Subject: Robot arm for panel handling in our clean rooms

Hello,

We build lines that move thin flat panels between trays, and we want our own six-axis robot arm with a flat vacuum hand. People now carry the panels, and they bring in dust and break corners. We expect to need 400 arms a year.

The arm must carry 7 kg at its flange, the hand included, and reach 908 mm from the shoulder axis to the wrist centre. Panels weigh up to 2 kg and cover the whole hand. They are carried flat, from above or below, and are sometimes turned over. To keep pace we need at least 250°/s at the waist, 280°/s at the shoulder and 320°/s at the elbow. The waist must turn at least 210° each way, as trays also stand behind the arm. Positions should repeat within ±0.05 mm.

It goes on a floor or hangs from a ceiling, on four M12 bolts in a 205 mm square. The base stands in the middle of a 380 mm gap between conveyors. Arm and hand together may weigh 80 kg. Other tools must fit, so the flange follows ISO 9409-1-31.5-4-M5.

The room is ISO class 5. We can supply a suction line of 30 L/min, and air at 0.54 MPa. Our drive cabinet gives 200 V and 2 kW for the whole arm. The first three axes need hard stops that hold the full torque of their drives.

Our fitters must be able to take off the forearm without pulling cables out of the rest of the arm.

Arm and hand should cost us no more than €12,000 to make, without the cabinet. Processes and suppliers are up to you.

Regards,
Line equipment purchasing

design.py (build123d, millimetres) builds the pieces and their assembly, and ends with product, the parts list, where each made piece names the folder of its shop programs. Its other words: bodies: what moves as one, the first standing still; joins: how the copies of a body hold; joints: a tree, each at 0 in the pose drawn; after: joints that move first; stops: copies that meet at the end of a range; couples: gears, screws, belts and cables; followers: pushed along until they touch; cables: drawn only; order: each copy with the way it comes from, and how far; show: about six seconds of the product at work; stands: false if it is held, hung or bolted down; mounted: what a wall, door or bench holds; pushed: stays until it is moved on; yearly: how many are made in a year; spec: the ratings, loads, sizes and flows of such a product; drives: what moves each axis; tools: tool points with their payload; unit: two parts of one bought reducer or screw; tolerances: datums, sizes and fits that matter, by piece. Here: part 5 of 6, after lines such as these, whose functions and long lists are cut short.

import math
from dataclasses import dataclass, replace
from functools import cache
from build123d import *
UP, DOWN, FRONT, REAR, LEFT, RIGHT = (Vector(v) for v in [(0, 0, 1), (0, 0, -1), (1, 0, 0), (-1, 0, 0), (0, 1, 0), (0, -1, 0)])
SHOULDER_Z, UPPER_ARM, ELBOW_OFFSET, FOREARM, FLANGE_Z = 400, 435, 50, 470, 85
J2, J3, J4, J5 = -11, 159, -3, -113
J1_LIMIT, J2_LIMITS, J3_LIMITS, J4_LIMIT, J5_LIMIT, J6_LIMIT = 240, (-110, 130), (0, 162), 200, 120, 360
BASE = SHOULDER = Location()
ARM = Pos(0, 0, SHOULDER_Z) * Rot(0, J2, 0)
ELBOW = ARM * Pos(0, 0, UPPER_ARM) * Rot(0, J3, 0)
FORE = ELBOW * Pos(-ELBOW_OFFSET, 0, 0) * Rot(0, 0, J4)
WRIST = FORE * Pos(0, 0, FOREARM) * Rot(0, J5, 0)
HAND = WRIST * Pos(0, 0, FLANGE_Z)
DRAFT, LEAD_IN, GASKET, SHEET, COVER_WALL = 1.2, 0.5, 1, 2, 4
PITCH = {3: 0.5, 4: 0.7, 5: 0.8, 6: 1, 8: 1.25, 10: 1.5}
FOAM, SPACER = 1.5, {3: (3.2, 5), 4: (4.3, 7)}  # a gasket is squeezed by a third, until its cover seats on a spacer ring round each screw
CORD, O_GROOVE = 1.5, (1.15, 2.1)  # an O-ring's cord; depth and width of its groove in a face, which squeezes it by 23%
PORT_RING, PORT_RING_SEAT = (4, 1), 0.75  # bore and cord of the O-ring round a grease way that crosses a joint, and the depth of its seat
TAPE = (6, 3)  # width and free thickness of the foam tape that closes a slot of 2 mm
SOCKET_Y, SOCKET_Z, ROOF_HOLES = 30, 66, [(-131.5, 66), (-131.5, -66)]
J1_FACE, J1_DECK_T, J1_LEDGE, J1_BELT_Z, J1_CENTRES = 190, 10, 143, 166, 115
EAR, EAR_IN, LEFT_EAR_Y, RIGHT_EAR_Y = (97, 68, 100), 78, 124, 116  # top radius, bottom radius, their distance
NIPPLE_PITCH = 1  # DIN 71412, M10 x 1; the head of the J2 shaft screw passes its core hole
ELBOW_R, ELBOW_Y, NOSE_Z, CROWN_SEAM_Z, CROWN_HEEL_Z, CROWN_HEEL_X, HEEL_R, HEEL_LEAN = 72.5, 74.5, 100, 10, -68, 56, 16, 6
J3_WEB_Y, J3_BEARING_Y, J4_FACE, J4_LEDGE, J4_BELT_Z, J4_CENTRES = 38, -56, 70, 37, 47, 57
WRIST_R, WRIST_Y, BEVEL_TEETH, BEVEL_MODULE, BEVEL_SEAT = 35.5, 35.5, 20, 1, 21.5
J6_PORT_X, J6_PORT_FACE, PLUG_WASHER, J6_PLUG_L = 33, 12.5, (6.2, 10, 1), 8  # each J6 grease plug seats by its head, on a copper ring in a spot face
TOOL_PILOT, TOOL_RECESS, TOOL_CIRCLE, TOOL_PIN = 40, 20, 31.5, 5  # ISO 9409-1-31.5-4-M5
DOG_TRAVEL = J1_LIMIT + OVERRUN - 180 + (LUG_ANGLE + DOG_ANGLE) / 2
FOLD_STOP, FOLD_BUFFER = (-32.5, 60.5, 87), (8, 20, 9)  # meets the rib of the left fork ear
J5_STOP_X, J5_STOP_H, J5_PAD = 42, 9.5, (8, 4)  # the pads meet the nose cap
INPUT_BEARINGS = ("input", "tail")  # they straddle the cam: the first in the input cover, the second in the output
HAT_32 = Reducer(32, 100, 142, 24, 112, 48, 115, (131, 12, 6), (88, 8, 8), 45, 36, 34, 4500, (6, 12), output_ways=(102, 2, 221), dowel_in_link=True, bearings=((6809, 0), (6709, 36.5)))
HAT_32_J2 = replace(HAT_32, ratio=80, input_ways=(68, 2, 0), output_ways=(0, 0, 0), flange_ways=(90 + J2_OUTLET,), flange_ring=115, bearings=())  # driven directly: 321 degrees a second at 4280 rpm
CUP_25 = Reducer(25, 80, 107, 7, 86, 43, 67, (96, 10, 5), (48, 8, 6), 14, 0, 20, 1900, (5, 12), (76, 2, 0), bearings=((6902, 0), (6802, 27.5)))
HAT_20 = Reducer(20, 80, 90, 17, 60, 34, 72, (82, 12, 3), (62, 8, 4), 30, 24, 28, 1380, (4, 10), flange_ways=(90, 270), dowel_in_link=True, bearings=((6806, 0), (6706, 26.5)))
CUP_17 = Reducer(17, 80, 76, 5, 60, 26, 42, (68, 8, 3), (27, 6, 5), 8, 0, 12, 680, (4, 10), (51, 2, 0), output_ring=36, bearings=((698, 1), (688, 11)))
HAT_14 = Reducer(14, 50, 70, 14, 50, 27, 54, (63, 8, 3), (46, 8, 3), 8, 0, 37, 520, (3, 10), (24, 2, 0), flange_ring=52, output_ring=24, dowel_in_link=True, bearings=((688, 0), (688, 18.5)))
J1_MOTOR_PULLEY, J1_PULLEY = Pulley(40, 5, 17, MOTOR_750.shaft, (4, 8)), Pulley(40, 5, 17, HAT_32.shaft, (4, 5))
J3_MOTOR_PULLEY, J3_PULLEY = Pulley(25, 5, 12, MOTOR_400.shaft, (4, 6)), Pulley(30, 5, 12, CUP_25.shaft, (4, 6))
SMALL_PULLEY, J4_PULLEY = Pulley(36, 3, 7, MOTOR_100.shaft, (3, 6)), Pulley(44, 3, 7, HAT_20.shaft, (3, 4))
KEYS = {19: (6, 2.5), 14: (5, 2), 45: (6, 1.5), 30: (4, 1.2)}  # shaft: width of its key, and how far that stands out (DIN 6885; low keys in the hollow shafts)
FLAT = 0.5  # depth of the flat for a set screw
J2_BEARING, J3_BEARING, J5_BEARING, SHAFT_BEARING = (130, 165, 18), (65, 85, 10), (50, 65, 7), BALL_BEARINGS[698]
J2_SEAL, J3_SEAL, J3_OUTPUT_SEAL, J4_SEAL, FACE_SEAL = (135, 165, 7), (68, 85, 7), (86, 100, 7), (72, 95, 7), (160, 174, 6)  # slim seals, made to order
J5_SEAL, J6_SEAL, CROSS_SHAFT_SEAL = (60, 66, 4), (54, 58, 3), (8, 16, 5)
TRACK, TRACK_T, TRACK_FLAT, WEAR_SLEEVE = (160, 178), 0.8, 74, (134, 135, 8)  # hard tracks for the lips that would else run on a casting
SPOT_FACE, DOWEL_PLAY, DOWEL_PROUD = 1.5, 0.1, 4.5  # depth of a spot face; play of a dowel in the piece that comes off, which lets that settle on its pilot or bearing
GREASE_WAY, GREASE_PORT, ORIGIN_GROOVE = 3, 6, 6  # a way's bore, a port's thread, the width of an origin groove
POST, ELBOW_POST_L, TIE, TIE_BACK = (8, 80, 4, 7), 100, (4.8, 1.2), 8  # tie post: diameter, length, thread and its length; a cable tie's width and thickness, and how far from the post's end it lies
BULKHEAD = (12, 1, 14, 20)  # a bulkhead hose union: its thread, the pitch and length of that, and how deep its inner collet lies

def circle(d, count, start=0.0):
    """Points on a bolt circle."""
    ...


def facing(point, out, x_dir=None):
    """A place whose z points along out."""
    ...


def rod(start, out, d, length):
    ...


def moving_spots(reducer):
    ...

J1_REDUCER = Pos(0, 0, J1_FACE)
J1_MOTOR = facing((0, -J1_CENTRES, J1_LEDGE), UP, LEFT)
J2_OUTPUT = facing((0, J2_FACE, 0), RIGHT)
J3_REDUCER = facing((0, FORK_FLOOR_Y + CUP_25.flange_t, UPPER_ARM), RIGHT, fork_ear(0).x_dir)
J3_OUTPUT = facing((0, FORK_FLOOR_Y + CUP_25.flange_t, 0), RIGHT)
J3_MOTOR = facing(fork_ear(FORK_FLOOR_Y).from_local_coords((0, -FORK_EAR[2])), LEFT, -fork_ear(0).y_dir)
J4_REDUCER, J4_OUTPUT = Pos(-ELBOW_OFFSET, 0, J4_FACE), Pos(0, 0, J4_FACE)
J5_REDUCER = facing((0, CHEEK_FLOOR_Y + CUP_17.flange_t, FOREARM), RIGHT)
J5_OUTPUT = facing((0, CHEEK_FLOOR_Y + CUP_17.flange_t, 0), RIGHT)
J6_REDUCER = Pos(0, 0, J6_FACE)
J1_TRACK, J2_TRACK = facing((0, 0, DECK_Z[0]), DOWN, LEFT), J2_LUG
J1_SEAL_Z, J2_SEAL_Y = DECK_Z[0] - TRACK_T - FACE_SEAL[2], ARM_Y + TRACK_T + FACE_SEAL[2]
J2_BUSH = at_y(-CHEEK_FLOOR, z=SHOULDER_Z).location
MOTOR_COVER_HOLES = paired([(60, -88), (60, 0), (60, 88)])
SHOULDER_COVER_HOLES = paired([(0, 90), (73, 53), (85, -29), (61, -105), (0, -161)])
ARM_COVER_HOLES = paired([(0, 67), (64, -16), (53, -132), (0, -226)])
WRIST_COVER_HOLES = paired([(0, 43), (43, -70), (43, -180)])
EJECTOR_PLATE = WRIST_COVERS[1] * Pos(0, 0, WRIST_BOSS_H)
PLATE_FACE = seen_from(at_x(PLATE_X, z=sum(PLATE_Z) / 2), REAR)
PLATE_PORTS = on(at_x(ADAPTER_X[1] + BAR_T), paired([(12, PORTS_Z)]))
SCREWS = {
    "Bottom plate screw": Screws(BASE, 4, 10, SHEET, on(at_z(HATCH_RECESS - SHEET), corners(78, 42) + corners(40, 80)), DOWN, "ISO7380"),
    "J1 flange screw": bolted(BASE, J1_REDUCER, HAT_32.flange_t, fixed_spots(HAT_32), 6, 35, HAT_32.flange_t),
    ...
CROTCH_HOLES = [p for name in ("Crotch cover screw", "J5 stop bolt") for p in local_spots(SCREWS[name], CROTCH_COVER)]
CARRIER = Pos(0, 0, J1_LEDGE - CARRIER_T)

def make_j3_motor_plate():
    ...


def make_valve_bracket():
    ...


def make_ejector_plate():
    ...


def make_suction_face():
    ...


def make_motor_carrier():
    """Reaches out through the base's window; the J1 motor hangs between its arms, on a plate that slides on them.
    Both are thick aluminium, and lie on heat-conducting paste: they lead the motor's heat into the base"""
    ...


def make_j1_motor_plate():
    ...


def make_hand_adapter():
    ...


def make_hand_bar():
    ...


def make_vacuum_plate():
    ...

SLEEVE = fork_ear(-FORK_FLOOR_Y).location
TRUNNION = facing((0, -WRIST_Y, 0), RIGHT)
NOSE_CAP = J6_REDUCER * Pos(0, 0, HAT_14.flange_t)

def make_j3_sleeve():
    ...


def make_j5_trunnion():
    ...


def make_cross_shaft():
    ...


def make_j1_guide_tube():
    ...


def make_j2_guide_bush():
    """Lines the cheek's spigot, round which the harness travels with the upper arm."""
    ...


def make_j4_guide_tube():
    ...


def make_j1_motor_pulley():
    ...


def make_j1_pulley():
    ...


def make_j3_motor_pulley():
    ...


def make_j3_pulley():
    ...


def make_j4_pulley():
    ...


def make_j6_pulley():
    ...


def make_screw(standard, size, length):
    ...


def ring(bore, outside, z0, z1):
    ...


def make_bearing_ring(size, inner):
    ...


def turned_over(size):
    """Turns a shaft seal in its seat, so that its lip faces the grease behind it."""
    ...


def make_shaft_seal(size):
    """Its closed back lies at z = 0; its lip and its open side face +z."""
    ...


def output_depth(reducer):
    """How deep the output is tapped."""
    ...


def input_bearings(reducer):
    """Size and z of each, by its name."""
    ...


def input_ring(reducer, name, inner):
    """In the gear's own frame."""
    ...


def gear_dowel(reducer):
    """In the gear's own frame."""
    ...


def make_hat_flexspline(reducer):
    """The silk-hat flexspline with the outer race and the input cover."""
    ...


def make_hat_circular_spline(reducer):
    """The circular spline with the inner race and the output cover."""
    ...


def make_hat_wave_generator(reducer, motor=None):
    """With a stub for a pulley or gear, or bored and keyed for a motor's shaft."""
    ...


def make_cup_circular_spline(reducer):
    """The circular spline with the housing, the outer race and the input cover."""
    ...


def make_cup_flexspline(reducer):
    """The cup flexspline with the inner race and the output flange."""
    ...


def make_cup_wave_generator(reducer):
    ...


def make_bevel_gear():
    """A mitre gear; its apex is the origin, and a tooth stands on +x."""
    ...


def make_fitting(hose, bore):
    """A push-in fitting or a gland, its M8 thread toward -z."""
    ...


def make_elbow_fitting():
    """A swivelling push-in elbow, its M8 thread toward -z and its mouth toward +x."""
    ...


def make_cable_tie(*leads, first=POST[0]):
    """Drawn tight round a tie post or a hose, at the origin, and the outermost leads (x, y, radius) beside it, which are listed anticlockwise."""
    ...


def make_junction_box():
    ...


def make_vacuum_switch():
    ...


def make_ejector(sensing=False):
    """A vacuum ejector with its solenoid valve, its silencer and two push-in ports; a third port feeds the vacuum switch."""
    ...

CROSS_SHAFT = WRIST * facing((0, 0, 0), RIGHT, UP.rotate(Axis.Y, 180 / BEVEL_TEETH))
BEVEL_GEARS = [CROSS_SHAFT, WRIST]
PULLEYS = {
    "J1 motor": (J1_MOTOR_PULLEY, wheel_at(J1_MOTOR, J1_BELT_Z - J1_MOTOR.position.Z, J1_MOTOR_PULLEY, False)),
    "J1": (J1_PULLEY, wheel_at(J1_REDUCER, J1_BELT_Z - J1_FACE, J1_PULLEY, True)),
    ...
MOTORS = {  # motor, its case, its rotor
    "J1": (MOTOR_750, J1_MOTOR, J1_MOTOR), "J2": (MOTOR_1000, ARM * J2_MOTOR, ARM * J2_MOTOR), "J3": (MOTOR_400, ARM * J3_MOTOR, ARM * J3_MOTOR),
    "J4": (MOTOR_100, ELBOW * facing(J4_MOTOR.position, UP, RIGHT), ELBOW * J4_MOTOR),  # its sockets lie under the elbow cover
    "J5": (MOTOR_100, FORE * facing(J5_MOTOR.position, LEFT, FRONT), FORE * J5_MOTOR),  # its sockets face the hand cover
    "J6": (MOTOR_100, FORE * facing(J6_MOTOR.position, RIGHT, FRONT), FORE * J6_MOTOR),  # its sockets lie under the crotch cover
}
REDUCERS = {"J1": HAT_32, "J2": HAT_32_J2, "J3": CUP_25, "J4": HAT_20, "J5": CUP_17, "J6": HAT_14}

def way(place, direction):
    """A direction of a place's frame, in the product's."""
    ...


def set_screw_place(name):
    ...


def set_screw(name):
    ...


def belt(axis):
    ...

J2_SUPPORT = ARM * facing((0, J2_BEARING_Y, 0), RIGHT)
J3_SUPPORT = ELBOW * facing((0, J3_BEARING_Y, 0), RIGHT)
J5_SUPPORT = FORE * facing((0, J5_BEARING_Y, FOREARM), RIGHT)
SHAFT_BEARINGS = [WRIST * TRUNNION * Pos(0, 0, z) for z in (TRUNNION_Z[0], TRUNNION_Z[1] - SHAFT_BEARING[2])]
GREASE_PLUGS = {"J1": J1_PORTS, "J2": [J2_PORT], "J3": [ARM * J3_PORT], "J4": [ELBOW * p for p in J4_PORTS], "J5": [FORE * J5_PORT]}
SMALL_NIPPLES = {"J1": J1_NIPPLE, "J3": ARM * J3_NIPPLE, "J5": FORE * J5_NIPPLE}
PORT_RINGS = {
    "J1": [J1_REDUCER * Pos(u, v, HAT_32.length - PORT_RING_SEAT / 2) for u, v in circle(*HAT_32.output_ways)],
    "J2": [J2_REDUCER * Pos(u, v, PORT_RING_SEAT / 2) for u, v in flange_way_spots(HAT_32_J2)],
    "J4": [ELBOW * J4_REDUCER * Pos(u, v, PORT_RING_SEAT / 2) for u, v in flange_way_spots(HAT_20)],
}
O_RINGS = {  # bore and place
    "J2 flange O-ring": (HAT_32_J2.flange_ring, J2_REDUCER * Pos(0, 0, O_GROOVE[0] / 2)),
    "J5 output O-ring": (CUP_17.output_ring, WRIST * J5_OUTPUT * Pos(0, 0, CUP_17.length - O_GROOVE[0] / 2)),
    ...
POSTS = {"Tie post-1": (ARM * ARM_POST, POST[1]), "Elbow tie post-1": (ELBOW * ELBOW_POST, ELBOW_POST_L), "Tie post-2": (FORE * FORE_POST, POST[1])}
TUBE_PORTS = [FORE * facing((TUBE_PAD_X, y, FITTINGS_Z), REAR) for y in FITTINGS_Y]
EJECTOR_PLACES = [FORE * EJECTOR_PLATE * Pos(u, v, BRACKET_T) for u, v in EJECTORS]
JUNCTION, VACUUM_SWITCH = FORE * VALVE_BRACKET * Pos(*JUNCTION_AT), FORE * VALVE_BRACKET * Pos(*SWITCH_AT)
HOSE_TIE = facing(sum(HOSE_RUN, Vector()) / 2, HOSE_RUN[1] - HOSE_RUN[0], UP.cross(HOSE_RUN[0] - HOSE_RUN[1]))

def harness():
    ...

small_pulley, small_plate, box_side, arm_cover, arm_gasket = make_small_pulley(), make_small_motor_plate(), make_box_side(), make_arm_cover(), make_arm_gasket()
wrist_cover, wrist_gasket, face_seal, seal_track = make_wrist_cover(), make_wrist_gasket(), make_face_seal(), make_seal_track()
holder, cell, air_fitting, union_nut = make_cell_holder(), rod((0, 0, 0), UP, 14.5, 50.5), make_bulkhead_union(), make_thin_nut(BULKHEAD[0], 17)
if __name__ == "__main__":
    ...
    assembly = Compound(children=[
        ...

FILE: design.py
        ELBOW * J3_OUTPUT * make_cup_flexspline(CUP_25),  # J3 flexspline-1
        ARM * J3_REDUCER * make_cup_wave_generator(CUP_25),  # J3 wave generator-1
        ELBOW * J4_REDUCER * make_hat_flexspline(HAT_20),  # J4 flexspline-1
        FORE * J4_OUTPUT * make_hat_circular_spline(HAT_20),  # J4 circular spline-1
        ELBOW * J4_REDUCER * make_hat_wave_generator(HAT_20),  # J4 wave generator-1
        FORE * J5_REDUCER * make_cup_circular_spline(CUP_17),  # J5 circular spline-1
        WRIST * J5_OUTPUT * make_cup_flexspline(CUP_17),  # J5 flexspline-1
        FORE * J5_REDUCER * make_cup_wave_generator(CUP_17),  # J5 wave generator-1
        WRIST * J6_REDUCER * make_hat_flexspline(HAT_14),  # J6 flexspline-1
        WRIST * J6_REDUCER * make_hat_circular_spline(HAT_14),  # J6 circular spline-1
        WRIST * J6_REDUCER * make_hat_wave_generator(HAT_14),  # J6 wave generator-1
        J1_REDUCER * input_ring(HAT_32, "input", True),  # J1 input bearing inner ring-1
        J1_REDUCER * input_ring(HAT_32, "input", False),  # J1 input bearing outer ring-1
        J1_REDUCER * input_ring(HAT_32, "tail", True),  # J1 tail bearing inner ring-1
        J1_REDUCER * input_ring(HAT_32, "tail", False),  # J1 tail bearing outer ring-1
        ARM * J3_REDUCER * input_ring(CUP_25, "input", True),  # J3 input bearing inner ring-1
        ARM * J3_REDUCER * input_ring(CUP_25, "input", False),  # J3 input bearing outer ring-1
        ARM * J3_REDUCER * input_ring(CUP_25, "tail", True),  # J3 tail bearing inner ring-1
        ELBOW * J3_OUTPUT * input_ring(CUP_25, "tail", False),  # J3 tail bearing outer ring-1
        ELBOW * J4_REDUCER * input_ring(HAT_20, "input", True),  # J4 input bearing inner ring-1
        ELBOW * J4_REDUCER * input_ring(HAT_20, "input", False),  # J4 input bearing outer ring-1
        ELBOW * J4_REDUCER * input_ring(HAT_20, "tail", True),  # J4 tail bearing inner ring-1
        FORE * J4_OUTPUT * input_ring(HAT_20, "tail", False),  # J4 tail bearing outer ring-1
        FORE * J5_REDUCER * input_ring(CUP_17, "input", True),  # J5 input bearing inner ring-1
        FORE * J5_REDUCER * input_ring(CUP_17, "input", False),  # J5 input bearing outer ring-1
        FORE * J5_REDUCER * input_ring(CUP_17, "tail", True),  # J5 tail bearing inner ring-1
        WRIST * J5_OUTPUT * input_ring(CUP_17, "tail", False),  # J5 tail bearing outer ring-1
        WRIST * J6_REDUCER * input_ring(HAT_14, "input", True),  # J6 input bearing inner ring-1
        WRIST * J6_REDUCER * input_ring(HAT_14, "input", False),  # J6 input bearing outer ring-1
        WRIST * J6_REDUCER * input_ring(HAT_14, "tail", True),  # J6 tail bearing inner ring-1
        WRIST * J6_REDUCER * input_ring(HAT_14, "tail", False),  # J6 tail bearing outer ring-1
        J1_REDUCER * gear_dowel(HAT_32),  # J1 dowel-1
        ARM * J2_OUTPUT * gear_dowel(HAT_32_J2),  # J2 dowel-1
        ELBOW * J3_OUTPUT * gear_dowel(CUP_25),  # J3 dowel-1
        FORE * J4_OUTPUT * gear_dowel(HAT_20),  # J4 dowel-1
        WRIST * J5_OUTPUT * gear_dowel(CUP_17),  # J5 dowel-1
        WRIST * J6_REDUCER * gear_dowel(HAT_14),  # J6 dowel-1
        CARRIER * make_motor_carrier(),  # Motor carrier-1
        J1_MOTOR * make_j1_motor_plate(),  # J1 motor plate-1
        ARM * J3_MOTOR * make_j3_motor_plate(),  # J3 motor plate-1
        *[MOTORS[axis][2] * small_plate for axis in ("J4", "J5", "J6")],  # Small motor plate
        PULLEYS["J1 motor"][1] * make_j1_motor_pulley(),  # J1 motor pulley-1
        PULLEYS["J1"][1] * make_j1_pulley(),  # J1 pulley-1
        PULLEYS["J3 motor"][1] * make_j3_motor_pulley(),  # J3 motor pulley-1
        PULLEYS["J3"][1] * make_j3_pulley(),  # J3 pulley-1
        PULLEYS["J4"][1] * make_j4_pulley(),  # J4 pulley-1
        PULLEYS["J6"][1] * make_j6_pulley(),  # J6 pulley-1
        *[PULLEYS[name][1] * small_pulley for name in ("J4 motor", "J5 motor", "J5", "J6 motor")],  # Small pulley
        set_screw("J1 motor"),  # J1 motor set screw, thread lock-1
        set_screw("J1"),  # J1 set screw, thread lock-1
        *[set_screw(name) for name in ("J3 motor", "J3")],  # J3 set screw, thread lock
        set_screw("J4"),  # J4 set screw, thread lock-1
        *[set_screw(name) for name in ("J4 motor", "J5 motor", "J5", "J6 motor", "J6")],  # Small set screw, thread lock
        belt("J1"),  # J1 belt-1
        belt("J3"),  # J3 belt-1
        belt("J4"),  # J4 belt-1
        belt("J5"),  # J5 belt-1
        belt("J6"),  # J6 belt-1
        Pos(0, 0, J1_FACE + HAT_32.length) * make_j1_guide_tube(),  # J1 guide tube-1
        J2_BUSH * make_j2_guide_bush(),  # J2 guide bush-1
        FORE * Pos(0, 0, J4_FACE + HAT_20.length) * make_j4_guide_tube(),  # J4 guide tube-1
        ARM * SLEEVE * make_j3_sleeve(),  # J3 sleeve-1
        WRIST * TRUNNION * make_j5_trunnion(),  # J5 trunnion-1
        CROSS_SHAFT * make_cross_shaft(),  # Cross shaft-1
        *[place * make_bevel_gear() for place in BEVEL_GEARS],  # Bevel gear
        *[place * facing((8 - FLAT, 0, BEVEL_SEAT - 4.5), FRONT) * make_screw("ISO4026", 3, 4) for place in BEVEL_GEARS],  # Gear set screw, thread lock
        J2_SUPPORT * make_bearing_ring(J2_BEARING, True),  # J2 bearing inner ring-1
        J2_SUPPORT * make_bearing_ring(J2_BEARING, False),  # J2 bearing outer ring-1
        J3_SUPPORT * make_bearing_ring(J3_BEARING, True),  # J3 bearing inner ring-1
        J3_SUPPORT * make_bearing_ring(J3_BEARING, False),  # J3 bearing outer ring-1
        J5_SUPPORT * make_bearing_ring(J5_BEARING, True),  # J5 bearing inner ring-1
        J5_SUPPORT * make_bearing_ring(J5_BEARING, False),  # J5 bearing outer ring-1
        *[place * make_bearing_ring(SHAFT_BEARING, True) for place in SHAFT_BEARINGS],  # Shaft bearing inner ring
        *[place * make_bearing_ring(SHAFT_BEARING, False) for place in SHAFT_BEARINGS],  # Shaft bearing outer ring
        *[place * face_seal for place in (Pos(0, 0, J1_SEAL_Z), facing((0, J2_SEAL_Y, SHOULDER_Z), RIGHT))],  # Face seal
        *[place * seal_track for place in (J1_TRACK, ARM * J2_TRACK)],  # Seal track
        facing((0, -EAR_IN, SHOULDER_Z), LEFT) * ring(*WEAR_SLEEVE[:2], 0, WEAR_SLEEVE[2]),  # Wear sleeve-1
        J2_SUPPORT * Pos(0, 0, J2_BEARING[2] + 0.5) * make_shaft_seal(J2_SEAL),  # J2 seal-1
        J3_SUPPORT * Pos(0, 0, J3_BEARING[2] + 1) * make_shaft_seal(J3_SEAL),  # J3 seal-1
        ELBOW * facing((0, ELBOW_Y - 8, 0), LEFT) * turned_over(J3_OUTPUT_SEAL) * make_shaft_seal(J3_OUTPUT_SEAL),  # J3 output seal-1
        FORE * Pos(0, 0, NOSE_Z - 8) * turned_over(J4_SEAL) * make_shaft_seal(J4_SEAL),  # J4 seal-1
        WRIST * facing((0, WRIST_Y - J5_SEAL[2], 0), LEFT) * turned_over(J5_SEAL) * make_shaft_seal(J5_SEAL),  # J5 seal-1
        WRIST * NOSE_CAP * turned_over(J6_SEAL) * make_shaft_seal(J6_SEAL),  # J6 seal-1
        WRIST * TRUNNION * Pos(0, 0, 1.5) * turned_over(CROSS_SHAFT_SEAL) * make_shaft_seal(CROSS_SHAFT_SEAL),  # Cross shaft seal-1
        HAND * make_hand_adapter(),  # Hand adapter-1
        HAND * Pos(TOOL_CIRCLE / 2, 0, -5.5) * rod((0, 0, 0), UP, TOOL_PIN, 12),  # Tool dowel-1
        HAND * make_hand_bar(),  # Hand bar-1
        HAND * make_vacuum_plate(),  # Vacuum plate-1
        HAND * PLATE_FACE * make_suction_face(),  # Suction face-1
        *[HAND * facing(p, FRONT, DOWN) * make_elbow_fitting() for p in PLATE_PORTS],  # Plate air fitting
        HAND * HOSE_TIE * make_cable_tie((6, 0, 3), first=6),  # Hose tie-1
        *[place * air_fitting for place in TUBE_PORTS[::2]],  # Forearm air fitting
        TUBE_PORTS[1] * make_fitting(6, 4),  # Forearm cable gland-1
        FORE * make_valve_bracket(),  # Valve bracket-1
        JUNCTION * make_junction_box(),  # Junction box-1
        VACUUM_SWITCH * make_vacuum_switch(),  # Vacuum switch-1
        FORE * EJECTOR_PLATE * make_ejector_plate(),  # Ejector plate-1
        EJECTOR_PLACES[0] * make_ejector(sensing=True),  # Sensing ejector-1
        EJECTOR_PLACES[1] * make_ejector(),  # Ejector-1
        *SCREWS["Bottom plate screw"].copies(),  # Bottom plate screw, thread lock
        *SCREWS["J1 flange screw"].copies(),  # J1 flange screw
        *SCREWS["J1 motor screw"].copies(),  # J1 motor screw
        *SCREWS["Carrier screw"].copies(),  # Carrier screw
        *SCREWS["J1 plate screw"].copies(),  # J1 plate screw
        *SCREWS["Motor cover screw"].copies(),  # Motor cover screw
        *SCREWS["Relief screw"].copies(),  # Relief screw, thread lock
        *SCREWS["Base clamp screw"].copies(),  # Base clamp screw, thread lock
        *SCREWS["Earth screw"].copies(),  # Earth screw, thread lock
        *SCREWS["Left box screw"].copies(),  # Left box screw, thread lock
        *SCREWS["Right box screw"].copies(),  # Right box screw, thread lock
        *SCREWS["Roof screw"].copies(),  # Roof screw, thread lock
        *SCREWS["Lid screw"].copies(),  # Lid screw, thread lock
        *SCREWS["Board screw"].copies(),  # Board screw, thread lock
        *SCREWS["Socket screw"].copies(),  # Socket screw
        *SCREWS["J1 output screw"].copies(),  # J1 output screw
        *SCREWS["Cable cover screw"].copies(),  # Cable cover screw, thread lock
        *SCREWS["J2 flange screw"].copies(),  # J2 flange screw
        *SCREWS["Cheek screw"].copies(),  # Cheek screw
        *SCREWS["Bush screw"].copies(),  # Bush screw
        *SCREWS["Cheek clamp screw"].copies(),  # Cheek clamp screw, thread lock
        *SCREWS["Cheek earth screw"].copies(),  # Cheek earth screw, thread lock
        *SCREWS["Pad plug"].copies(),  # Pad plug
        *SCREWS["Shoulder cover screw"].copies(),  # Shoulder cover screw
        *SCREWS["J2 output screw"].copies(),  # J2 output screw
        *SCREWS["J2 shaft screw"].copies(),  # J2 shaft screw, thread lock
        *SCREWS["J2 motor screw"].copies(),  # J2 motor screw
        *SCREWS["Back plate screw"].copies(),  # Back plate screw, thread lock
        *SCREWS["J3 flange screw"].copies(),  # J3 flange screw
        *SCREWS["J3 motor screw"].copies(),  # J3 motor screw
        *SCREWS["J3 plate screw"].copies(),  # J3 plate screw
        *SCREWS["Sleeve screw"].copies(),  # Sleeve screw
        *SCREWS["Arm clamp screw"].copies(),  # Arm clamp screw, thread lock
        *SCREWS["Ear plug"].copies(),  # Ear plug, thread lock
        *SCREWS["Left arm cover screw"].copies(),  # Left arm cover screw
        *SCREWS["Right arm cover screw"].copies(),  # Right arm cover screw
        *SCREWS["Stop block screw"].copies(),  # Stop block screw
        *SCREWS["J3 output screw"].copies(),  # J3 output screw
        *SCREWS["Fold stop screw"].copies(),  # Fold stop screw
        *SCREWS["J4 flange screw"].copies(),  # J4 flange screw
        *SCREWS["J4 motor screw"].copies(),  # J4 motor screw
        *SCREWS["J4 plate screw"].copies(),  # J4 plate screw
        *SCREWS["Crown front screw"].copies(),  # Crown front screw
        *SCREWS["Crown heel screw"].copies(),  # Crown heel screw
        *SCREWS["J4 output screw"].copies(),  # J4 output screw
        *SCREWS["Tube plug"].copies(),  # Tube plug
        *SCREWS["Fork screw"].copies(),  # Fork screw
        *SCREWS["Crotch cover screw"].copies(),  # Crotch cover screw, thread lock
        *SCREWS["J5 stop bolt"].copies(),  # J5 stop bolt, thread lock
        *SCREWS["Hand cover screw"].copies(),  # Hand cover screw
        *SCREWS["J5 flange screw"].copies(),  # J5 flange screw
        *SCREWS["J5 motor screw"].copies(),  # J5 motor screw
        *SCREWS["J5 plate screw"].copies(),  # J5 plate screw
        *SCREWS["J6 motor screw"].copies(),  # J6 motor screw
        *SCREWS["J6 plate screw"].copies(),  # J6 plate screw
        *SCREWS["Left wrist cover screw"].copies(),  # Left wrist cover screw
        *SCREWS["Right wrist cover screw"].copies(),  # Right wrist cover screw
        *SCREWS["Wrist cover plug"].copies(),  # Wrist cover plug, thread lock
        *SCREWS["Bracket screw"].copies(),  # Bracket screw, thread lock
        *SCREWS["Junction box screw"].copies(),  # Junction box screw, thread lock
        *SCREWS["Switch screw"].copies(),  # Switch screw
        *SCREWS["Ejector plate screw"].copies(),  # Ejector plate screw, thread lock
        *SCREWS["Ejector screw"].copies(),  # Ejector screw
        *SCREWS["J5 output screw"].copies(),  # J5 output screw, thread lock
        *SCREWS["Trunnion screw"].copies(),  # Trunnion screw
        *SCREWS["J6 flange screw"].copies(),  # J6 flange screw
        *SCREWS["Tool flange screw"].copies(),  # Tool flange screw
        *SCREWS["Adapter screw"].copies(),  # Adapter screw
        *SCREWS["Bar screw"].copies(),  # Bar screw
        *SCREWS["Vacuum plate screw"].copies(),  # Vacuum plate screw, thread lock
        *SCREWS["Face screw"].copies(),  # Face screw, thread lock
    ])


# ---------------------------------------------------------------- the product

ARM_PAINT, BOX_PAINT, CASTING = "#d4d5d2 paint", "#2a2d35 paint", "aluminium A356"
MADE = {
    (CASTING, ARM_PAINT): ["Base", "Motor cover", "Shoulder", "Shoulder cheek", "Shoulder cover", "Upper arm", "Arm cover", "Elbow", "Elbow cover", "Forearm tube", "Forearm fork", "Wrist cover", "Wrist housing"],
    ("aluminium 5052-H32", ARM_PAINT): ["Back plate", "Cable cover", "Crotch cover"],
    ("steel DC01", BOX_PAINT): ["Connector box", "Box side", "Box lid"],
    ("mild steel S235", "zinc steel"): ["Bottom plate", "Relief bracket", "J3 motor plate", "Small motor plate"],
    ("stainless steel 304", "stainless steel"): ["Valve bracket", "Ejector plate", "Harness clamp"],
    ("stainless spring steel 301", "stainless steel"): ["Seal track"],
    ("aluminium 5052-H32", "#d5d0b0 metal"): ["Suction face"],
    ("aluminium 6061-T6", ARM_PAINT): ["Hand cover", "Nose cap"],
    ("aluminium 6061-T6", "aluminium"): ["Motor carrier", "J1 motor plate", "Hand adapter", "Hand bar", "Vacuum plate", "J1 motor pulley", "J1 pulley", "J3 motor pulley", "J3 pulley", "J4 pulley", "Small pulley", "J6 pulley"],
    ("aluminium 1050-H14", "aluminium"): ["Slot buffer", "Straight buffer"],
    ("steel C45", "steel"): ["J3 sleeve", "J5 trunnion", "Cross shaft", "Waist dog"],
    ("steel C45", "nickel"): ["Tool flange", "Stop block"],
    ("acetal (POM)", "white plastic"): ["J1 guide tube", "J2 guide bush", "J4 guide tube"],
    ("foam", "black rubber"): ["Motor cover gasket", "Shoulder gasket", "Arm gasket", "Wrist gasket", "Crotch gasket", "Roof gasket"],
    ("FR4", "green"): ["Battery board"],
}


def bought(name, material, finish, grams, threads=()):
    return {"bought": name, "material": material, "finish": finish, "grams": grams, **({"threads": list(threads)} if threads else {})}


def thread(d, start, end, male=False, fine=0):
    return {"male": male, "d": d, "pitch": fine or PITCH[d], "from": list(start), "to": list(end)}


def drive_pieces():
    pieces = {}
    for axis, (motor, _, _) in MOTORS.items():
        name = f"AC servo motor 200 V {motor.watts} W, {motor.torque} N m, 6000 rpm, with 24 V brake {motor.holding} N m and absolute encoder"
        for part, finish, share in (("motor stator", "black paint", 0.62), ("motor rotor", "steel", 0.26), ("brake", "blackened steel", 0.09), ("encoder", "dark grey plastic", 0.03)):
            end = [thread(5, (0, 0, motor.shaft_l), (0, 0, motor.shaft_l - 15))] if part == "motor rotor" and motor.shaft in KEYS else ()
            pieces[f"{axis} {part}"] = bought(name, "steel", finish, round(motor.grams * share), end)
    for axis, unit in REDUCERS.items():
        hat = unit not in (CUP_25, CUP_17)
        name = f"strain wave reducer size {unit.size}, ratio {unit.ratio}, {'hat' if hat else 'cup'} type, with cross roller bearing{', two input shaft bearings' * bool(unit.bearings)} and input shaft seals"
        tapped = [thread(unit.moving[2], (u, v, unit.length), (u, v, unit.length - output_depth(unit))) for u, v in moving_spots(unit)]
        ports = [thread(GREASE_PORT, (u, v, 0), (u, v, 8)) for u, v in circle(*unit.input_ways)]
        pieces[f"{axis} dowel"] = {"bought": "ISO2338 {}x{}".format(*unit.dowel)}
        pieces[f"{axis} flexspline"] = bought(name, "steel", "steel", round(unit.grams * (0.38 if hat else 0.27)), () if hat else tapped)
        pieces[f"{axis} circular spline"] = bought(name, "steel", "blackened steel", round(unit.grams * (0.45 if hat else 0.64)), tapped if hat else ports)
        pieces[f"{axis} wave generator"] = bought(name, "steel", "steel", round(unit.grams * (0.17 if hat else 0.09)))
        for end, ((bore, outside, width), _) in input_bearings(unit).items():
            grams = math.pi / 4 * (outside ** 2 - bore ** 2) * width * 0.0055  # a ball bearing is seven tenths steel
            for part, share in (("inner", 0.4), ("outer", 0.6)):
                pieces[f"{axis} {end} bearing {part} ring"] = bought(name, "bearing steel 100Cr6", "steel", round(grams * share, 1))
    for axis, length in (("J1", 430), ("J3", 490), ("J4", 234), ("J5", 426), ("J6", 327)):
        pulley = PULLEYS[axis][0]
        width = pulley.width - {5: 2, 3: 1}[pulley.pitch]
        pieces[f"{axis} belt"] = bought(f"toothed belt HTD {length}-{pulley.pitch}M, {pulley.pitch} mm pitch, {width} wide", "rubber CR", "black rubber", round(length * width * pulley.pitch / 1300))
    for axis, number, size, grams in (("J2", 6826, J2_BEARING, 900), ("J3", 6813, J3_BEARING, 130), ("J5", 6810, J5_BEARING, 52)):
        for part, share in (("inner", 0.4), ("outer", 0.6)):
            pieces[f"{axis} bearing {part} ring"] = bought("sealed ball bearing {} C3, {} x {} x {}".format(number, *size), "bearing steel 100Cr6", "steel", round(grams * share))
    for name, size in (("J2 seal", J2_SEAL), ("J3 seal", J3_SEAL), ("J3 output seal", J3_OUTPUT_SEAL), ("J4 seal", J4_SEAL), ("J5 seal", J5_SEAL), ("J6 seal", J6_SEAL), ("Cross shaft seal", CROSS_SHAFT_SEAL)):
        pieces[name] = bought("rotary shaft seal {} x {} x {}, FKM".format(*size), "rubber FKM", "black rubber", round(size[1] * size[2] / 21))
    return pieces


SEALED_OR_TURNING = ("J2 shaft screw", "J5 output screw", "Vacuum plate screw", "Wrist cover plug", "Ear plug")


def screw_name(name):
    """A screw that turns with a shaft, or clamps less than its own diameter, is locked; the lock also seals the threads that open into a closed room."""
    return name + ", thread lock" * (0 < SCREWS[name].grip < SCREWS[name].size or name in SEALED_OR_TURNING)


def copies(*names):
    """All copies of these screws, and single copies of other pieces."""
    return [copy for name in names for copy in (several(screw_name(name), len(SCREWS[name].spots)) if name in SCREWS else [name if name.rpartition("-")[2].isdigit() else name + "-1"])]


def several(name, count):
    return [f"{name}-{k + 1}" for k in range(count)]


def shared_out(name, *patterns):
    """The copies of a piece, one for each hole, pattern by pattern."""
    names = iter(several(name, sum(map(len, patterns))))
    return [[next(names) for _ in holes] for holes in patterns]


def motor_case(axis):
    return [f"{axis} motor stator", f"{axis} brake", f"{axis} encoder"]


def put(link, direction, travel, *names):
    return {"put": copies(*names), "from": list(way(link, direction)), "travel": travel}


def screw_in(*names):
    return [put(SCREWS[name].link, SCREWS[name].out, SCREWS[name].length + 4, name) for name in names]


def group(name, link, direction, travel, *steps):
    return [{"group": name, "steps": list(steps)}, {"put": ["@" + name], "from": list(way(link, direction)), "travel": travel}]


def reducer_parts(axis):
    rings = [part for end in input_bearings(REDUCERS[axis]) for part in bearing(f"{axis} {end}")]
    return {"put": copies(f"{axis} flexspline", f"{axis} circular spline", f"{axis} wave generator", *rings)}


def input_shaft(axis):
    return [f"{axis} wave generator", *(f"{axis} {end} bearing inner ring" for end in INPUT_BEARINGS)]


def fit_dowel(axis, output):
    return put(output, UP, 12, f"{axis} dowel")


def fit_grease_ports(axis):
    nipple = [put(SMALL_NIPPLES[axis], UP, 12, NIPPLE_COPIES[axis])] if axis in SMALL_NIPPLES else []
    return nipple + [put(place, UP, 10, name) for place, name in zip(GREASE_PLUGS[axis], PLUG_COPIES[axis])]


def fit_post(name):
    return put(POSTS[name][0], UP, 12, name)


def fit_port_rings(axis, link, direction):
    return put(link, direction, 5, *RING_COPIES[axis])


def tie_harness(*ties):
    return {"put": copies(*ties), "in_place": "tied"}


def fit_fork_screws():
    """Each is lowered through the open crotch, on its key."""
    moves = lambda p: (UP * 24, Vector(-p.X, -p.Y) / 4, UP * 250)
    return [{"put": [name], "path": [list(way(FORE, move)) for move in moves(p)]} for name, p in zip(copies("Fork screw"), SCREWS["Fork screw"].spots)]


def fit_pulley(name, shaft, direction, pulley, screw):
    return [put(shaft, direction, 40, pulley), put(set_screw_place(name), UP, 25, screw)]


def fit_motor(axis, link, direction, plate, pulley, screw):
    """Motor, plate and pulley go together on the bench, then in as one."""
    shaft = MOTORS[axis][2]
    steps = [{"put": copies(*motor_case(axis), f"{axis} motor rotor")}, put(shaft, UP, 45, plate), *screw_in(f"{axis} motor screw"), *fit_pulley(f"{axis} motor", shaft, UP, pulley, screw)]
    return group(f"{axis} motor", link, direction, 170, *steps)


def lay_belt(axis):
    """The belt is endless: it is slipped on slack, and the plate screws are tightened once the motor is drawn back"""
    return {"put": copies(f"{axis} belt"), "in_place": "wound"}


def fit_cover(link, out, travel, gasket, rings, cover):
    return [put(link, out, travel, gasket), put(link, out, 6, *rings), put(link, out, travel, cover)]


def hinge(name, on_body, moves, place, span=None):
    return {"name": name, "type": "hinge", "on": on_body, "moves": moves, "at": list(place.position), "axis": list(way(place, UP)), **({"range": span} if span else {})}


def toleranced(datums, dowel_holes=(), seats=()):
    """Dowel holes keep their places, and seats the axis of the last datum."""
    features = [{"at": list(p), "position": DOWEL_PLAY / 2} for p in dowel_holes] + [{"at": list(p), "position": position} for p, position in seats]
    return {"general": "ISO 2768-mK", "datums": [list(p) for p in datums], "features": features}


def bearing(axis):
    return f"{axis} bearing inner ring", f"{axis} bearing outer ring"


PITCH_AXIS = facing((0, 0, 0), LEFT)
J3_AXIS, J5_AXIS = ELBOW * PITCH_AXIS, WRIST * PITCH_AXIS
UNFOLDED, STRETCHED = {"J3": 90 - J3}, {"J3": -J3}  # folded, the forearm, the hand and its valves have no room to swing
OUTSIDE_SCREWS = ("cover", "Crown", "Back plate", "box", "Lid", "Roof", "Socket", "plug", "stop", "Stop", "Face", "Bar", "Vacuum", "Adapter", "Ejector", "Bracket")
MOTOR_SPACERS, SHOULDER_SPACERS, *ARM_SPACERS, ROOF_SPACERS, CROTCH_SPACERS = shared_out("Cover spacer", MOTOR_COVER_HOLES, SHOULDER_COVER_HOLES, ARM_COVER_HOLES, ARM_COVER_HOLES, ROOF_HOLES, CROTCH_HOLES)
PLUG_COPIES = dict(zip(GREASE_PLUGS, shared_out("Grease plug", *GREASE_PLUGS.values())))
RING_COPIES = dict(zip(PORT_RINGS, shared_out("Port O-ring", *PORT_RINGS.values())))
BREAK_COPIES = copies("Power inline connector", "Signal inline connector", *several("Hose union", 2))
NIPPLE_COPIES = dict(zip(SMALL_NIPPLES, several("Small grease nipple", len(SMALL_NIPPLES))))
STOP_BOLT = "stop bolt M4 x 10 with a urethane pad, {:g} high".format(J5_STOP_H + J5_PAD[1])
WRIST_SPACERS = shared_out("Wrist spacer", WRIST_COVER_HOLES, WRIST_COVER_HOLES)
CONNECTORS = {"Power": "power insert 250 V 25 A, coding A", "Signal": "signal insert 50 V 5 A, coding B"}
INLINE_CONNECTORS = {"Power": "12 poles 250 V 5 A, coding A", "Signal": "26 poles 50 V 2 A, coding B"}

FITTING = ("brass CW617N", "nickel", 12, [thread(8, (0, 0, 0), (0, 0, -10), True)])

product = {
    "name": "Six-axis industrial robot arm, cleanroom, 7 kg, 908 mm reach, with a vacuum plate hand",
    "yearly": 400,
    "pieces": {
        **{name: {"folder": name.lower().replace(" ", "_"), "material": material, "finish": finish} for (material, finish), names in MADE.items() for name in names},
        **{screw_name(name): {"bought": f"{s.standard} M{s.size}x{s.length}", **({"finish": "stainless steel"} if any(word in name for word in OUTSIDE_SCREWS) else {})} for name, s in SCREWS.items()},
        **{f"{name} set screw, thread lock": {"bought": "ISO4026 M{}x{}".format(*pulley.set_screw)} for name, pulley in (("J1 motor", J1_MOTOR_PULLEY), ("J1", J1_PULLEY), ("J3", J3_PULLEY), ("J4", J4_PULLEY), ("Small", SMALL_PULLEY))},
        **drive_pieces(),
        "Gear set screw, thread lock": {"bought": "ISO4026 M3x4"},
        "Bevel gear": bought("mitre gear, module 1, 20 teeth, 8 mm bore, case hardened", "case-hardening steel 16MnCr5", "blackened steel", 16, [thread(3, (8, 0, BEVEL_SEAT - 4.5), (3.5, 0, BEVEL_SEAT - 4.5))]),
        "Shaft bearing inner ring": {"bought": "BEARING 698"}, "Shaft bearing outer ring": {"bought": "BEARING 698"},
        "Face seal": bought("axial lip seal {} x {} x {}, FKM".format(*FACE_SEAL), "rubber FKM", "black rubber", 25),
        "Cheek dowel": {"bought": "ISO2338 6x16"}, "Fork dowel": {"bought": "ISO2338 5x12"}, "Tool dowel": {"bought": "ISO2338 5x12"},
        **{name: bought("spacer ring {} x {} x {}".format(*SPACER[size], GASKET), "stainless steel 304", "stainless steel", grams) for name, size, grams in (("Cover spacer", 4, 0.2), ("Wrist spacer", 3, 0.1))},
        "Earth terminal": bought("toothed ring terminal M4, for 2.5 mm2", "copper", "tin", 2),
        "Lid nut": {"bought": "CLINCH M4"}, "Relief nut": {"bought": "CLINCH M4"}, "Socket nut": {"bought": "CLINCH M3"}, "Board standoff": {"bought": "STANDOFF M3x8"}, "Fitting nut": {"bought": "ISO4035 M8"},
        "Grease nipple": bought("grease nipple M10 x 1, DIN 71412", "brass C360", "brass", 8, [thread(10, (0, 0, 0), (0, 0, -6), True, NIPPLE_PITCH)]),
        "Small grease nipple": bought("grease nipple M6 x 1, DIN 71412", "stainless steel 303", "stainless steel", 3, [thread(GREASE_PORT, (0, 0, 0), (0, 0, -5), True)]),
        "Grease plug": bought(f"socket plug M{GREASE_PORT} x 1, taper thread, precoated with sealant", "stainless steel 303", "stainless steel", 1, [thread(GREASE_PORT, (0, 0, 0), (0, 0, -6), True)]),
        "Wrist grease plug, thread lock": {"bought": f"ISO7380 M{GREASE_PORT}x{J6_PLUG_L}", "finish": "stainless steel"},
        "Sealing washer": bought("sealing washer {} x {} x {}, DIN 7603 A".format(*PLUG_WASHER), "copper", "tin", 0.4),
        **{name: {"bought": f"ORING {bore}x{CORD}", "material": "rubber FKM"} for name, (bore, _) in O_RINGS.items()},
        "Port O-ring": {"bought": "ORING {}x{}".format(*PORT_RING), "material": "rubber FKM"},
        "Wear sleeve": bought("shaft wear sleeve {} x {} x {}, hardened and ground".format(*WEAR_SLEEVE), "stainless steel 420", "stainless steel", 13),
        "Fold buffer": bought("urethane buffer ring {} x {} x {}, 90 Shore A, on a steel bush".format(*FOLD_BUFFER), "TPU", "black rubber", 5),
        screw_name("J5 stop bolt"): bought(STOP_BOLT, "stainless steel 303", "stainless steel", 5, [thread(4, (0, 0, 0), (0, 0, -10), True)]),
        "J5 stop pad": bought(STOP_BOLT, "TPU", "black rubber", 0.3),
        **{name: bought("self-adhesive closed-cell foam tape {} x {}".format(*TAPE), "foam", "black rubber", 0.4) for name in ("Floor tape", "Saddle tape")},
        **{name: bought("sponge rubber strip, 18 wide", "foam", "black rubber", 2) for name in ("Main harness wrap", "Arm harness wrap")},
        **{name: bought(f"round pillar {POST[0]} x {length}, with an M{POST[2]} x {POST[3]} stud", "aluminium 6061-T6", "aluminium", grams, [thread(POST[2], (0, 0, 0), (0, 0, -POST[3]), True)])
           for name, length, grams in (("Tie post", POST[1], 11), ("Elbow tie post", ELBOW_POST_L, 14))},
        **{f"{link} cable tie": bought(f"cable tie {TIE[0]} wide", "PA6", "white plastic", 1) for link in ("Arm", "Elbow", "Forearm")},
        **{f"{name} inline connector": bought(f"latched wire-to-wire connector pair, {kind}", "PA6", "black plastic", 9) for name, kind in INLINE_CONNECTORS.items()},
        **{f"{name} harness plug": bought(f"latched harness plug with cable clamp, {kind}", "PA6", "black plastic", 22) for name, kind in CONNECTORS.items()},
        "Hose tie": bought(f"cable tie {TIE[0]} wide", "PA6", "black plastic", 1),
        "Hose union": bought("straight push-in union, for 6 mm hose", "PBT-GF30", "light grey plastic", 4),
        **{f"{name} socket": bought(f"rectangular metal feed-through socket, {kind}", "zinc", "nickel", 110) for name, kind in CONNECTORS.items()},
        **{f"{name} plug": bought(f"hooded rectangular plug with latches, {kind}", "zinc", "#c9c2b0 metal", 220) for name, kind in CONNECTORS.items()},
        "Cell holder": bought("cell holder for one AA cell, with solder pins", "PA6", "black plastic", 5),
        "Backup cell": bought("primary lithium cell ER6, AA, 3.6 V 2 Ah", "steel", "#6a4fa0 plastic", 17),
        **{name: bought("push-in bulkhead union M{} x {}, for 6 mm hose".format(*BULKHEAD), "brass CW617N", "nickel", 20, [thread(BULKHEAD[0], (0, 0, 0), (0, 0, -BULKHEAD[2]), True, BULKHEAD[1])])
           for name in ("Base air fitting", "Forearm air fitting")},
        "Union nut": bought("thin nut M{} x {}".format(*BULKHEAD), "brass CW617N", "nickel", 7, [thread(BULKHEAD[0], (0, 0, 0), (0, 0, BULKHEAD[0] / 2), fine=BULKHEAD[1])]),
        "Suction fitting": bought("push-in air fitting M8, for 8 mm hose", *FITTING),
        "Plate air fitting": bought("swivelling push-in elbow M8, for 6 mm hose", "brass CW617N", "nickel", 16, [thread(8, (0, 0, 0), (0, 0, -8), True)]),
        "Forearm cable gland": bought("cable gland M8", *FITTING),
        "Junction box": bought("hand signal junction box, 24 V", "aluminium A380", "#9a948a metal", 110, [thread(4, (0, v, 0), (0, v, 8)) for v in (22, -22)]),
        "Vacuum switch": bought("digital vacuum switch, 24 V", "PBT-GF30", "light grey plastic", 40, [thread(3, (u, u, 0), (u, u, 9)) for u in (10, -10)]),
        **{name: bought(f"vacuum ejector with solenoid valve{port}, 24 V 1 W", "PBT-GF30", "#e4e2da plastic", 60) for name, port in (("Ejector", ""), ("Sensing ejector", " and sensor port"))},
    },
    "bodies": {
        "base": copies("Base"),
        "shoulder": copies("Shoulder", "Shoulder cheek", *several("Cheek dowel", 2), "Shoulder cover", "Shoulder gasket", "Cable cover", "Grease nipple", "J1 circular spline", "J1 guide tube",
                           "J2 flexspline", "J2 bearing inner ring", "Face seal-2", "J1 output screw", "Cable cover screw", "J2 flange screw", "Cheek screw", "Shoulder cover screw",
                           "Harness clamp-2", "Main harness wrap-2", "Cheek clamp screw", *SHOULDER_SPACERS, "J1 dowel", NIPPLE_COPIES["J1"], *PLUG_COPIES["J1"], "Seal track-1", "Wear sleeve",
                           "Slot buffer-3", "Slot buffer-4", "J2 guide bush", "Bush screw", "Earth terminal-3", "Cheek earth screw", "Pad plug",
                           *PLUG_COPIES["J2"], *RING_COPIES["J1"], *RING_COPIES["J2"], "J2 flange O-ring", "J1 tail bearing outer ring"),
        "dog": copies("Waist dog"),
        "upper arm": copies("Upper arm", "Back plate", "Harness clamp-3", *several("Arm cover", 2), *several("Arm gasket", 2), "Stop block", *motor_case("J2"), *motor_case("J3"), "J2 circular spline", "J3 circular spline",
                            "J3 motor plate", "J3 belt", "J3 sleeve", "J2 bearing outer ring", "J3 bearing inner ring", "J2 seal", *ARM_SPACERS[0], *ARM_SPACERS[1],
                            "J2 dowel", "Seal track-2", NIPPLE_COPIES["J3"], *PLUG_COPIES["J3"], "Arm harness wrap", "Tie post-1", "Arm cable tie", "J3 input bearing outer ring",
                            *(name for name, s in SCREWS.items() if s.link is ARM and name != "J2 shaft screw")),
        "elbow": copies("Elbow", "Elbow cover", *motor_case("J4"), "J3 flexspline", "J4 flexspline", "Small motor plate-1", "J4 belt", "J3 bearing outer ring", "J3 seal", "J3 output seal", "J4 seal",
                        "J3 dowel", "Straight buffer", "Fold buffer", *several("Saddle tape", 2), *PLUG_COPIES["J4"], *RING_COPIES["J4"], "Elbow tie post", "Elbow cable tie", *BREAK_COPIES,
                        "J3 tail bearing outer ring", "J4 input bearing outer ring", *(name for name, s in SCREWS.items() if s.link is ELBOW)),
        "forearm": copies("Forearm tube", "Forearm fork", *several("Fork dowel", 2), "Crotch cover", "Hand cover", *several("Wrist cover", 2), *several("Wrist gasket", 2), *motor_case("J5"), *motor_case("J6"),
                          "J4 circular spline", "J5 circular spline", "Small motor plate-2", "Small motor plate-3", "J5 belt", "J6 belt", "J4 guide tube", "J5 bearing outer ring",
                          *several("Forearm air fitting", 2), "Forearm cable gland", "Valve bracket", "Junction box", "Vacuum switch", "Ejector plate", "Sensing ejector", "Ejector", *WRIST_SPACERS[0], *WRIST_SPACERS[1],
                          "J4 dowel", "Crotch gasket", *CROTCH_SPACERS, *several("J5 stop pad", 2), NIPPLE_COPIES["J5"], *PLUG_COPIES["J5"], "Tie post-2", "Forearm cable tie",
                          "J4 tail bearing outer ring", "J5 input bearing outer ring", *(name for name, s in SCREWS.items() if s.link is FORE)),
        "wrist": copies("Wrist housing", "Nose cap", "J5 flexspline", "J6 flexspline", "J5 trunnion", "J5 bearing inner ring", *several("Shaft bearing outer ring", 2),
                        "J5 dowel", "J5 seal", "J6 seal", "Cross shaft seal", *several("Sealing washer", 2), *several("Wrist grease plug, thread lock", 2),
                        "J5 output O-ring", "J6 flange O-ring", "Trunnion O-ring", "J5 tail bearing outer ring", "J6 input bearing outer ring", *(name for name, s in SCREWS.items() if s.link is WRIST)),
        "flange": copies("Tool flange", "J6 circular spline", "J6 tail bearing outer ring", "J6 dowel", "J6 output O-ring", "Hand adapter", "Tool dowel", "Hand bar", "Vacuum plate", "Suction face", *several("Plate air fitting", 2), "Hose tie", *(name for name, s in SCREWS.items() if s.link is HAND)),
        "J1 input": copies(*input_shaft("J1"), "J1 pulley", "J1 set screw, thread lock"),
        "J1 rotor": copies("J1 motor rotor", "J1 motor pulley", "J1 motor set screw, thread lock"),
        "J2 rotor": copies("J2 motor rotor", "J2 wave generator", "J2 shaft screw"),
        "J3 input": copies(*input_shaft("J3"), "J3 pulley", "J3 set screw, thread lock-2"),
        "J3 rotor": copies("J3 motor rotor", "J3 motor pulley", "J3 set screw, thread lock-1"),
        "J4 input": copies(*input_shaft("J4"), "J4 pulley", "J4 set screw, thread lock"),
        "J4 rotor": copies("J4 motor rotor", "Small pulley-1", "Small set screw, thread lock-1"),
        "J5 input": copies(*input_shaft("J5"), "Small pulley-3", "Small set screw, thread lock-3"),
        "J5 rotor": copies("J5 motor rotor", "Small pulley-2", "Small set screw, thread lock-2"),
        "J6 input": copies(*input_shaft("J6"), "Bevel gear-2", "Gear set screw, thread lock-2"),
        "J6 shaft": copies("Cross shaft", "Bevel gear-1", "Gear set screw, thread lock-1", "J6 pulley", "Small set screw, thread lock-5", *several("Shaft bearing inner ring", 2)),
        "J6 rotor": copies("J6 motor rotor", "Small pulley-4", "Small set screw, thread lock-4"),
    },
    "joins": [
        *([side, "Connector box-1", "weld"] for side in several("Box side", 2)),
        *([nut, "Connector box-1", "press"] for nut in several("Lid nut", 4) + several("Socket nut", 8)),
        *([standoff, "Box lid-1", "press"] for standoff in several("Board standoff", 4)),
        *([nut, "Relief bracket-1", "press"] for nut in several("Relief nut", 2)),
        *([f"{name} {plug}-1", f"{name} socket-1", "snap"] for name in CONNECTORS for plug in ("plug", "harness plug")),
        *([f"Cell holder-{k}", "Battery board-1", "solder"] for k in (1, 2, 3)),
        *([f"Backup cell-{k}", f"Cell holder-{k}", "snap"] for k in (1, 2, 3)),
        *([dowel, "Shoulder-1", "press"] for dowel in several("Cheek dowel", 2)),
        *([dowel, "Forearm tube-1", "press"] for dowel in several("Fork dowel", 2)),
        *([f"Shaft bearing inner ring-{k}", "Cross shaft-1", "press"] for k in (1, 2)),
        *([*copies(a, b), "press"] for a, b in [
            ("Tool dowel", "Tool flange"), ("Face seal-1", "Base"), ("Face seal-2", "Shoulder"), ("J2 seal", "Upper arm"), ("J3 seal", "Elbow"), ("J3 output seal", "Elbow"), ("J4 seal", "Elbow"),
            ("J2 bearing outer ring", "Upper arm"), ("J3 bearing outer ring", "Elbow"), ("J5 bearing outer ring", "Forearm fork"),
            ("Wear sleeve", "Shoulder cheek"), ("J5 seal", "Wrist housing"), ("J6 seal", "Nose cap"), ("Cross shaft seal", "J5 trunnion"),
            ("J1 dowel", "Shoulder"), ("J2 dowel", "Upper arm"), ("J3 dowel", "J3 flexspline"), ("J4 dowel", "Forearm tube"), ("J5 dowel", "J5 flexspline"), ("J6 dowel", "Tool flange")]),
        *([*copies(a, b), "glue"] for a, b in [
            ("Seal track-1", "Shoulder"), ("Seal track-2", "Upper arm"), ("Floor tape", "Connector box"), ("Saddle tape-1", "Elbow"), ("Saddle tape-2", "Elbow"),
            ("Slot buffer-1", "Base"), ("Slot buffer-2", "Base"), ("Slot buffer-3", "Shoulder"), ("Slot buffer-4", "Shoulder"), ("Straight buffer", "Elbow")]),
        *([pad, bolt, "glue"] for pad, bolt in zip(several("J5 stop pad", 2), copies("J5 stop bolt"))),  # bonded on by its maker
        *([f"{link} cable tie-1", post, "tie"] for link, post in zip(("Arm", "Elbow", "Forearm"), POSTS)),
        *(["Elbow cable tie-1", coupling, "tie"] for coupling in BREAK_COPIES),
    ],
    "joints": [
        # The controller limits every range. Hard stops with buffers lie behind the limits of J1, J2, J3 and J5; the two rolls, J4 and J6, have none
        hinge("J1", "base", "shoulder", J1_REDUCER, [-J1_LIMIT, J1_LIMIT]), hinge("dog", "base", "dog", J1_REDUCER, [-DOG_TRAVEL, DOG_TRAVEL]),
        {**hinge("J2", "shoulder", "upper arm", ARM * PITCH_AXIS, [limit - J2 for limit in J2_LIMITS]), "after": STRETCHED},
        hinge("J3", "upper arm", "elbow", J3_AXIS, [limit - J3 for limit in J3_LIMITS]),
        {**hinge("J4", "elbow", "forearm", FORE * J4_OUTPUT, [-J4_LIMIT - J4, J4_LIMIT - J4]), "after": UNFOLDED},
        {**hinge("J5", "forearm", "wrist", J5_AXIS, [-J5_LIMIT - J5, J5_LIMIT - J5]), "after": UNFOLDED},
        hinge("J6", "wrist", "flange", HAND, [-J6_LIMIT, J6_LIMIT]),  # the robot's own range; with this hand's outside hoses the user must limit it
        hinge("J1 input", "base", "J1 input", J1_REDUCER), hinge("J1 rotor", "base", "J1 rotor", J1_MOTOR),
        hinge("J2 rotor", "upper arm", "J2 rotor", MOTORS["J2"][2]),
        hinge("J3 input", "upper arm", "J3 input", J3_AXIS), hinge("J3 rotor", "upper arm", "J3 rotor", MOTORS["J3"][2]),
        hinge("J4 input", "elbow", "J4 input", FORE * J4_OUTPUT), hinge("J4 rotor", "elbow", "J4 rotor", MOTORS["J4"][2]),
        hinge("J5 input", "forearm", "J5 input", J5_AXIS), hinge("J5 rotor", "forearm", "J5 rotor", MOTORS["J5"][2]),
        hinge("J6 input", "wrist", "J6 input", WRIST * J6_REDUCER), hinge("J6 shaft", "wrist", "J6 shaft", CROSS_SHAFT), hinge("J6 rotor", "forearm", "J6 rotor", MOTORS["J6"][2]),
    ],
    "stops": [{"joint": "dog", "at": side * DOG_TRAVEL, "between": copies("Waist dog", buffer)} for side, buffer in zip((1, -1), several("Slot buffer", 2))],
    "followers": [{"joint": "dog", "between": copies("Waist dog", "Shoulder"), "pushed": True}],
    "couples": [
        *({"follows": follower, "drive": axis, "ratio": ratio, "between": copies(f"{axis} wave generator", f"{axis} {output}"), "unit": True} for axis, follower, output, ratio in [
            ("J1", "J1 input", "circular spline", HAT_32.ratio + 1), ("J2", "J2 rotor", "flexspline", HAT_32_J2.ratio), ("J3", "J3 input", "flexspline", -CUP_25.ratio),
            ("J4", "J4 input", "circular spline", HAT_20.ratio + 1), ("J5", "J5 input", "flexspline", -CUP_17.ratio), ("J6", "J6 input", "circular spline", HAT_14.ratio + 1)]),
        {"follows": "J6 shaft", "drive": "J6 input", "ratio": -1, "between": several("Bevel gear", 2)},
        *({"follows": f"{axis} rotor", "drive": drive, "between": copies(*wheels), "belt": f"{axis} belt-1"} for axis, drive, wheels in [
            ("J1", "J1 input", ("J1 motor pulley", "J1 pulley")), ("J3", "J3 input", ("J3 motor pulley", "J3 pulley")), ("J4", "J4 input", ("Small pulley-1", "J4 pulley")),
            ("J5", "J5 input", ("Small pulley-2", "Small pulley-3")), ("J6", "J6 shaft", ("Small pulley-4", "J6 pulley"))]),
    ],
    # Rated: the motor's torque through belt and gear at 70 to 80% efficiency. Peak: what the gear allows, or three times the motor's.
    # J2's gear bears a mean torque of 217 N m. J6 is rated at what its gear bears. At top speed no motor passes its 6000 rpm.
    "drives": [
        {"joint": axis, "by": copies(f"{axis} motor stator", f"{axis} motor rotor"), "rated": rated, "peak": peak, "speed": speed, "brake": True, **({"with": "J5"} if axis == "J6" else {})}
        for axis, rated, peak, speed in [("J1", 178, 433, 288), ("J2", 205, 395, 321), ("J3", 95, 178, 360), ("J4", 23, 70, 337), ("J5", 18, 54, 450), ("J6", 6.86, 18, 720)]
    ],
    "tools": [{"on": "Tool flange-1", "at": list(HAND.position), "payload_kg": 7}],  # the hand counts toward it, and J5's 16.2 N m leave about 3 kg for work on the long plate
    # The drive unit is a cabinet of its own, with the breaker and the fuses. Its two-channel stop circuit cuts motor power, shorts the windings through braking resistors and lets all brakes fall in.
    # 200 V three-phase from six amplifiers, through the power socket, one lead (U, V, W, earth and the brake pair) to each motor:
    #   J1 4.8 A rated, 14.4 A at three times its torque, and J2 6.4 A, 19 A (1.5 mm2); J3 2.6 A, 7.8 A (0.75 mm2); J4, J5 and J6 0.9 A, 2.7 A (0.3 mm2).
    # Earth, 2.5 mm2, from the power socket's earth pin and shell to a screw of its own on a bare face of the base; from a second screw there along the harness to a bare boss in the shoulder's cheek.
    #   Upper arm, elbow and forearm are earthed by the earth cores of the motors that are bolted to them.
    # The leads of J5, J6 and the hand are coupled in two coded connectors under the elbow cover.
    # 24 V, 2 A in all, from the brake outputs, through the same socket and leads, to the six brakes.
    # 5 V, 0.6 A, and the serial lines, through the signal socket, one lead to each of the six encoders.
    # 3.6 V, 0.1 mA, from the battery board to the signal socket's backup pins, and from there along the encoder leads.
    # 24 V, 0.3 A, from the hand interface, through the signal socket and the hand lead to the junction box, the vacuum switch and both ejector valves.
    # Air at 0.54 MPa runs in two 6 mm hoses from the base to the ejectors, which empty the vacuum plate; a 4 mm hose leads the vacuum to its switch.
    # The suction fitting draws 30 L/min out of the closed connector box and the hollow links. Every cover lies on a gasket, on foam tape or on a milled face.
    "cables": harness(),
    "order": [  # The main harness is laid link by link as the arm grows, small ends first, with every joint at the middle of its range
        {"put": copies("Base")},
        *group("J1 gear", BASE, UP, 90, reducer_parts("J1"), *fit_pulley("J1", J1_REDUCER, DOWN, "J1 pulley", "J1 set screw, thread lock")), *screw_in("J1 flange screw"),
        put(BASE, RIGHT, 90, "Motor carrier"), *screw_in("Carrier screw"),
        *fit_motor("J1", BASE, RIGHT, "J1 motor plate", "J1 motor pulley", "J1 motor set screw, thread lock"), lay_belt("J1"), *screw_in("J1 plate screw"),
        put(BASE, UP, 40, "Slot buffer-1", "Slot buffer-2"), put(BASE, UP, 40, "Waist dog"), put(BASE, UP, 40, "Face seal-1"), put(BASE, UP, 120, "J1 guide tube"), fit_port_rings("J1", BASE, UP),
        *group("shoulder", BASE, UP, 50, {"put": copies("Shoulder")}, put(BASE, DOWN, 50, "J1 dowel"), put(BASE, DOWN, 15, "Seal track-1"), *fit_grease_ports("J1"), *fit_grease_ports("J2"), *screw_in("Pad plug")), *screw_in("J1 output screw"),
        # The harness goes in at the rear window, round the room of the base, up the J1 guide tube and along the open duct.
        put(BASE, UP, 15, "Cable cover"), *screw_in("Cable cover screw"), put(BASE, RIGHT, 20, *several("Cheek dowel", 2)),
        *group("J2 gear", BASE, RIGHT, 60, reducer_parts("J2"), put(BASE, LEFT, 8, "J2 flange O-ring"), fit_port_rings("J2", BASE, LEFT)), *screw_in("J2 flange screw"),
        put(BASE, RIGHT, 50, "Slot buffer-3", "Slot buffer-4"), put(BASE, RIGHT, 50, "Face seal-2"),
        *group("upper arm", ARM, RIGHT, 60, {"put": copies("Upper arm")}, put(ARM, LEFT, 50, "J2 dowel"), put(ARM, LEFT, 22, "Seal track-2"), *screw_in("Ear plug")), *screw_in("J2 output screw"),
        put(ARM, RIGHT, 170, *motor_case("J2"), "J2 motor rotor"), *screw_in("J2 motor screw"), fit_post("Tie post-1"), put(BASE, LEFT, 90, "J2 shaft screw"), put(BASE, LEFT, 20, "Grease nipple"),
        put(ARM, RIGHT, 50, *bearing("J2")), put(ARM, RIGHT, 30, "J2 seal"),
        *group("cheek", BASE, RIGHT, 60, {"put": copies("Shoulder cheek")}, put(BASE, LEFT, 35, "Wear sleeve")), *screw_in("Cheek screw"),
        put(BASE, RIGHT, 70, "J2 guide bush"), *screw_in("Bush screw"), put(BASE, RIGHT, 10, "Earth terminal-3"), *screw_in("Cheek earth screw"),
        # It goes on through the cheek and the bush, up the arm behind the open back plate, and out into the right ear; the J2 motor is plugged in through the back.
        tie_harness("Arm cable tie"),
        *group("elbow", ARM, UP.rotate(Axis.Y, 20), 200, {"put": copies("Elbow")}, put(ELBOW, RIGHT, 30, *bearing("J3")), put(ELBOW, RIGHT, 20, "J3 seal"), put(ELBOW, LEFT, 20, "J3 output seal"),
               put(ELBOW, DOWN, 12, "Straight buffer"), put(ELBOW, LEFT, 15, "Fold buffer"), *screw_in("Fold stop screw"), *fit_grease_ports("J4")),
        *group("J3 gear", ARM, LEFT, 70, reducer_parts("J3"), fit_dowel("J3", ELBOW * J3_OUTPUT), *fit_pulley("J3", ARM * J3_REDUCER, DOWN, "J3 pulley", "J3 set screw, thread lock-2"), *fit_grease_ports("J3")),
        # The sleeve's screws are tightened once the elbow has been swung through its range, and the trunnion's likewise.
        *screw_in("J3 flange screw", "J3 output screw"), put(ARM, RIGHT, 60, "J3 sleeve"), *screw_in("Sleeve screw"),
        *fit_motor("J3", ARM, LEFT, "J3 motor plate", "J3 motor pulley", "J3 set screw, thread lock-1"), lay_belt("J3"), *screw_in("J3 plate screw"),
        put(ARM, REAR, 30, "Stop block"), *screw_in("Stop block screw"),
        *group("J4 gear", ELBOW, UP, 80, reducer_parts("J4"), fit_port_rings("J4", ELBOW, DOWN),
               *fit_pulley("J4", ELBOW * J4_REDUCER, DOWN, "J4 pulley", "J4 set screw, thread lock")), *screw_in("J4 flange screw"),
        lay_belt("J4"), *fit_motor("J4", ELBOW, DOWN, "Small motor plate-1", "Small pulley-1", "Small set screw, thread lock-1"), *screw_in("J4 plate screw"),
        put(FORE, UP, 25, "J4 seal"), put(FORE, UP, 80, "J4 guide tube"),
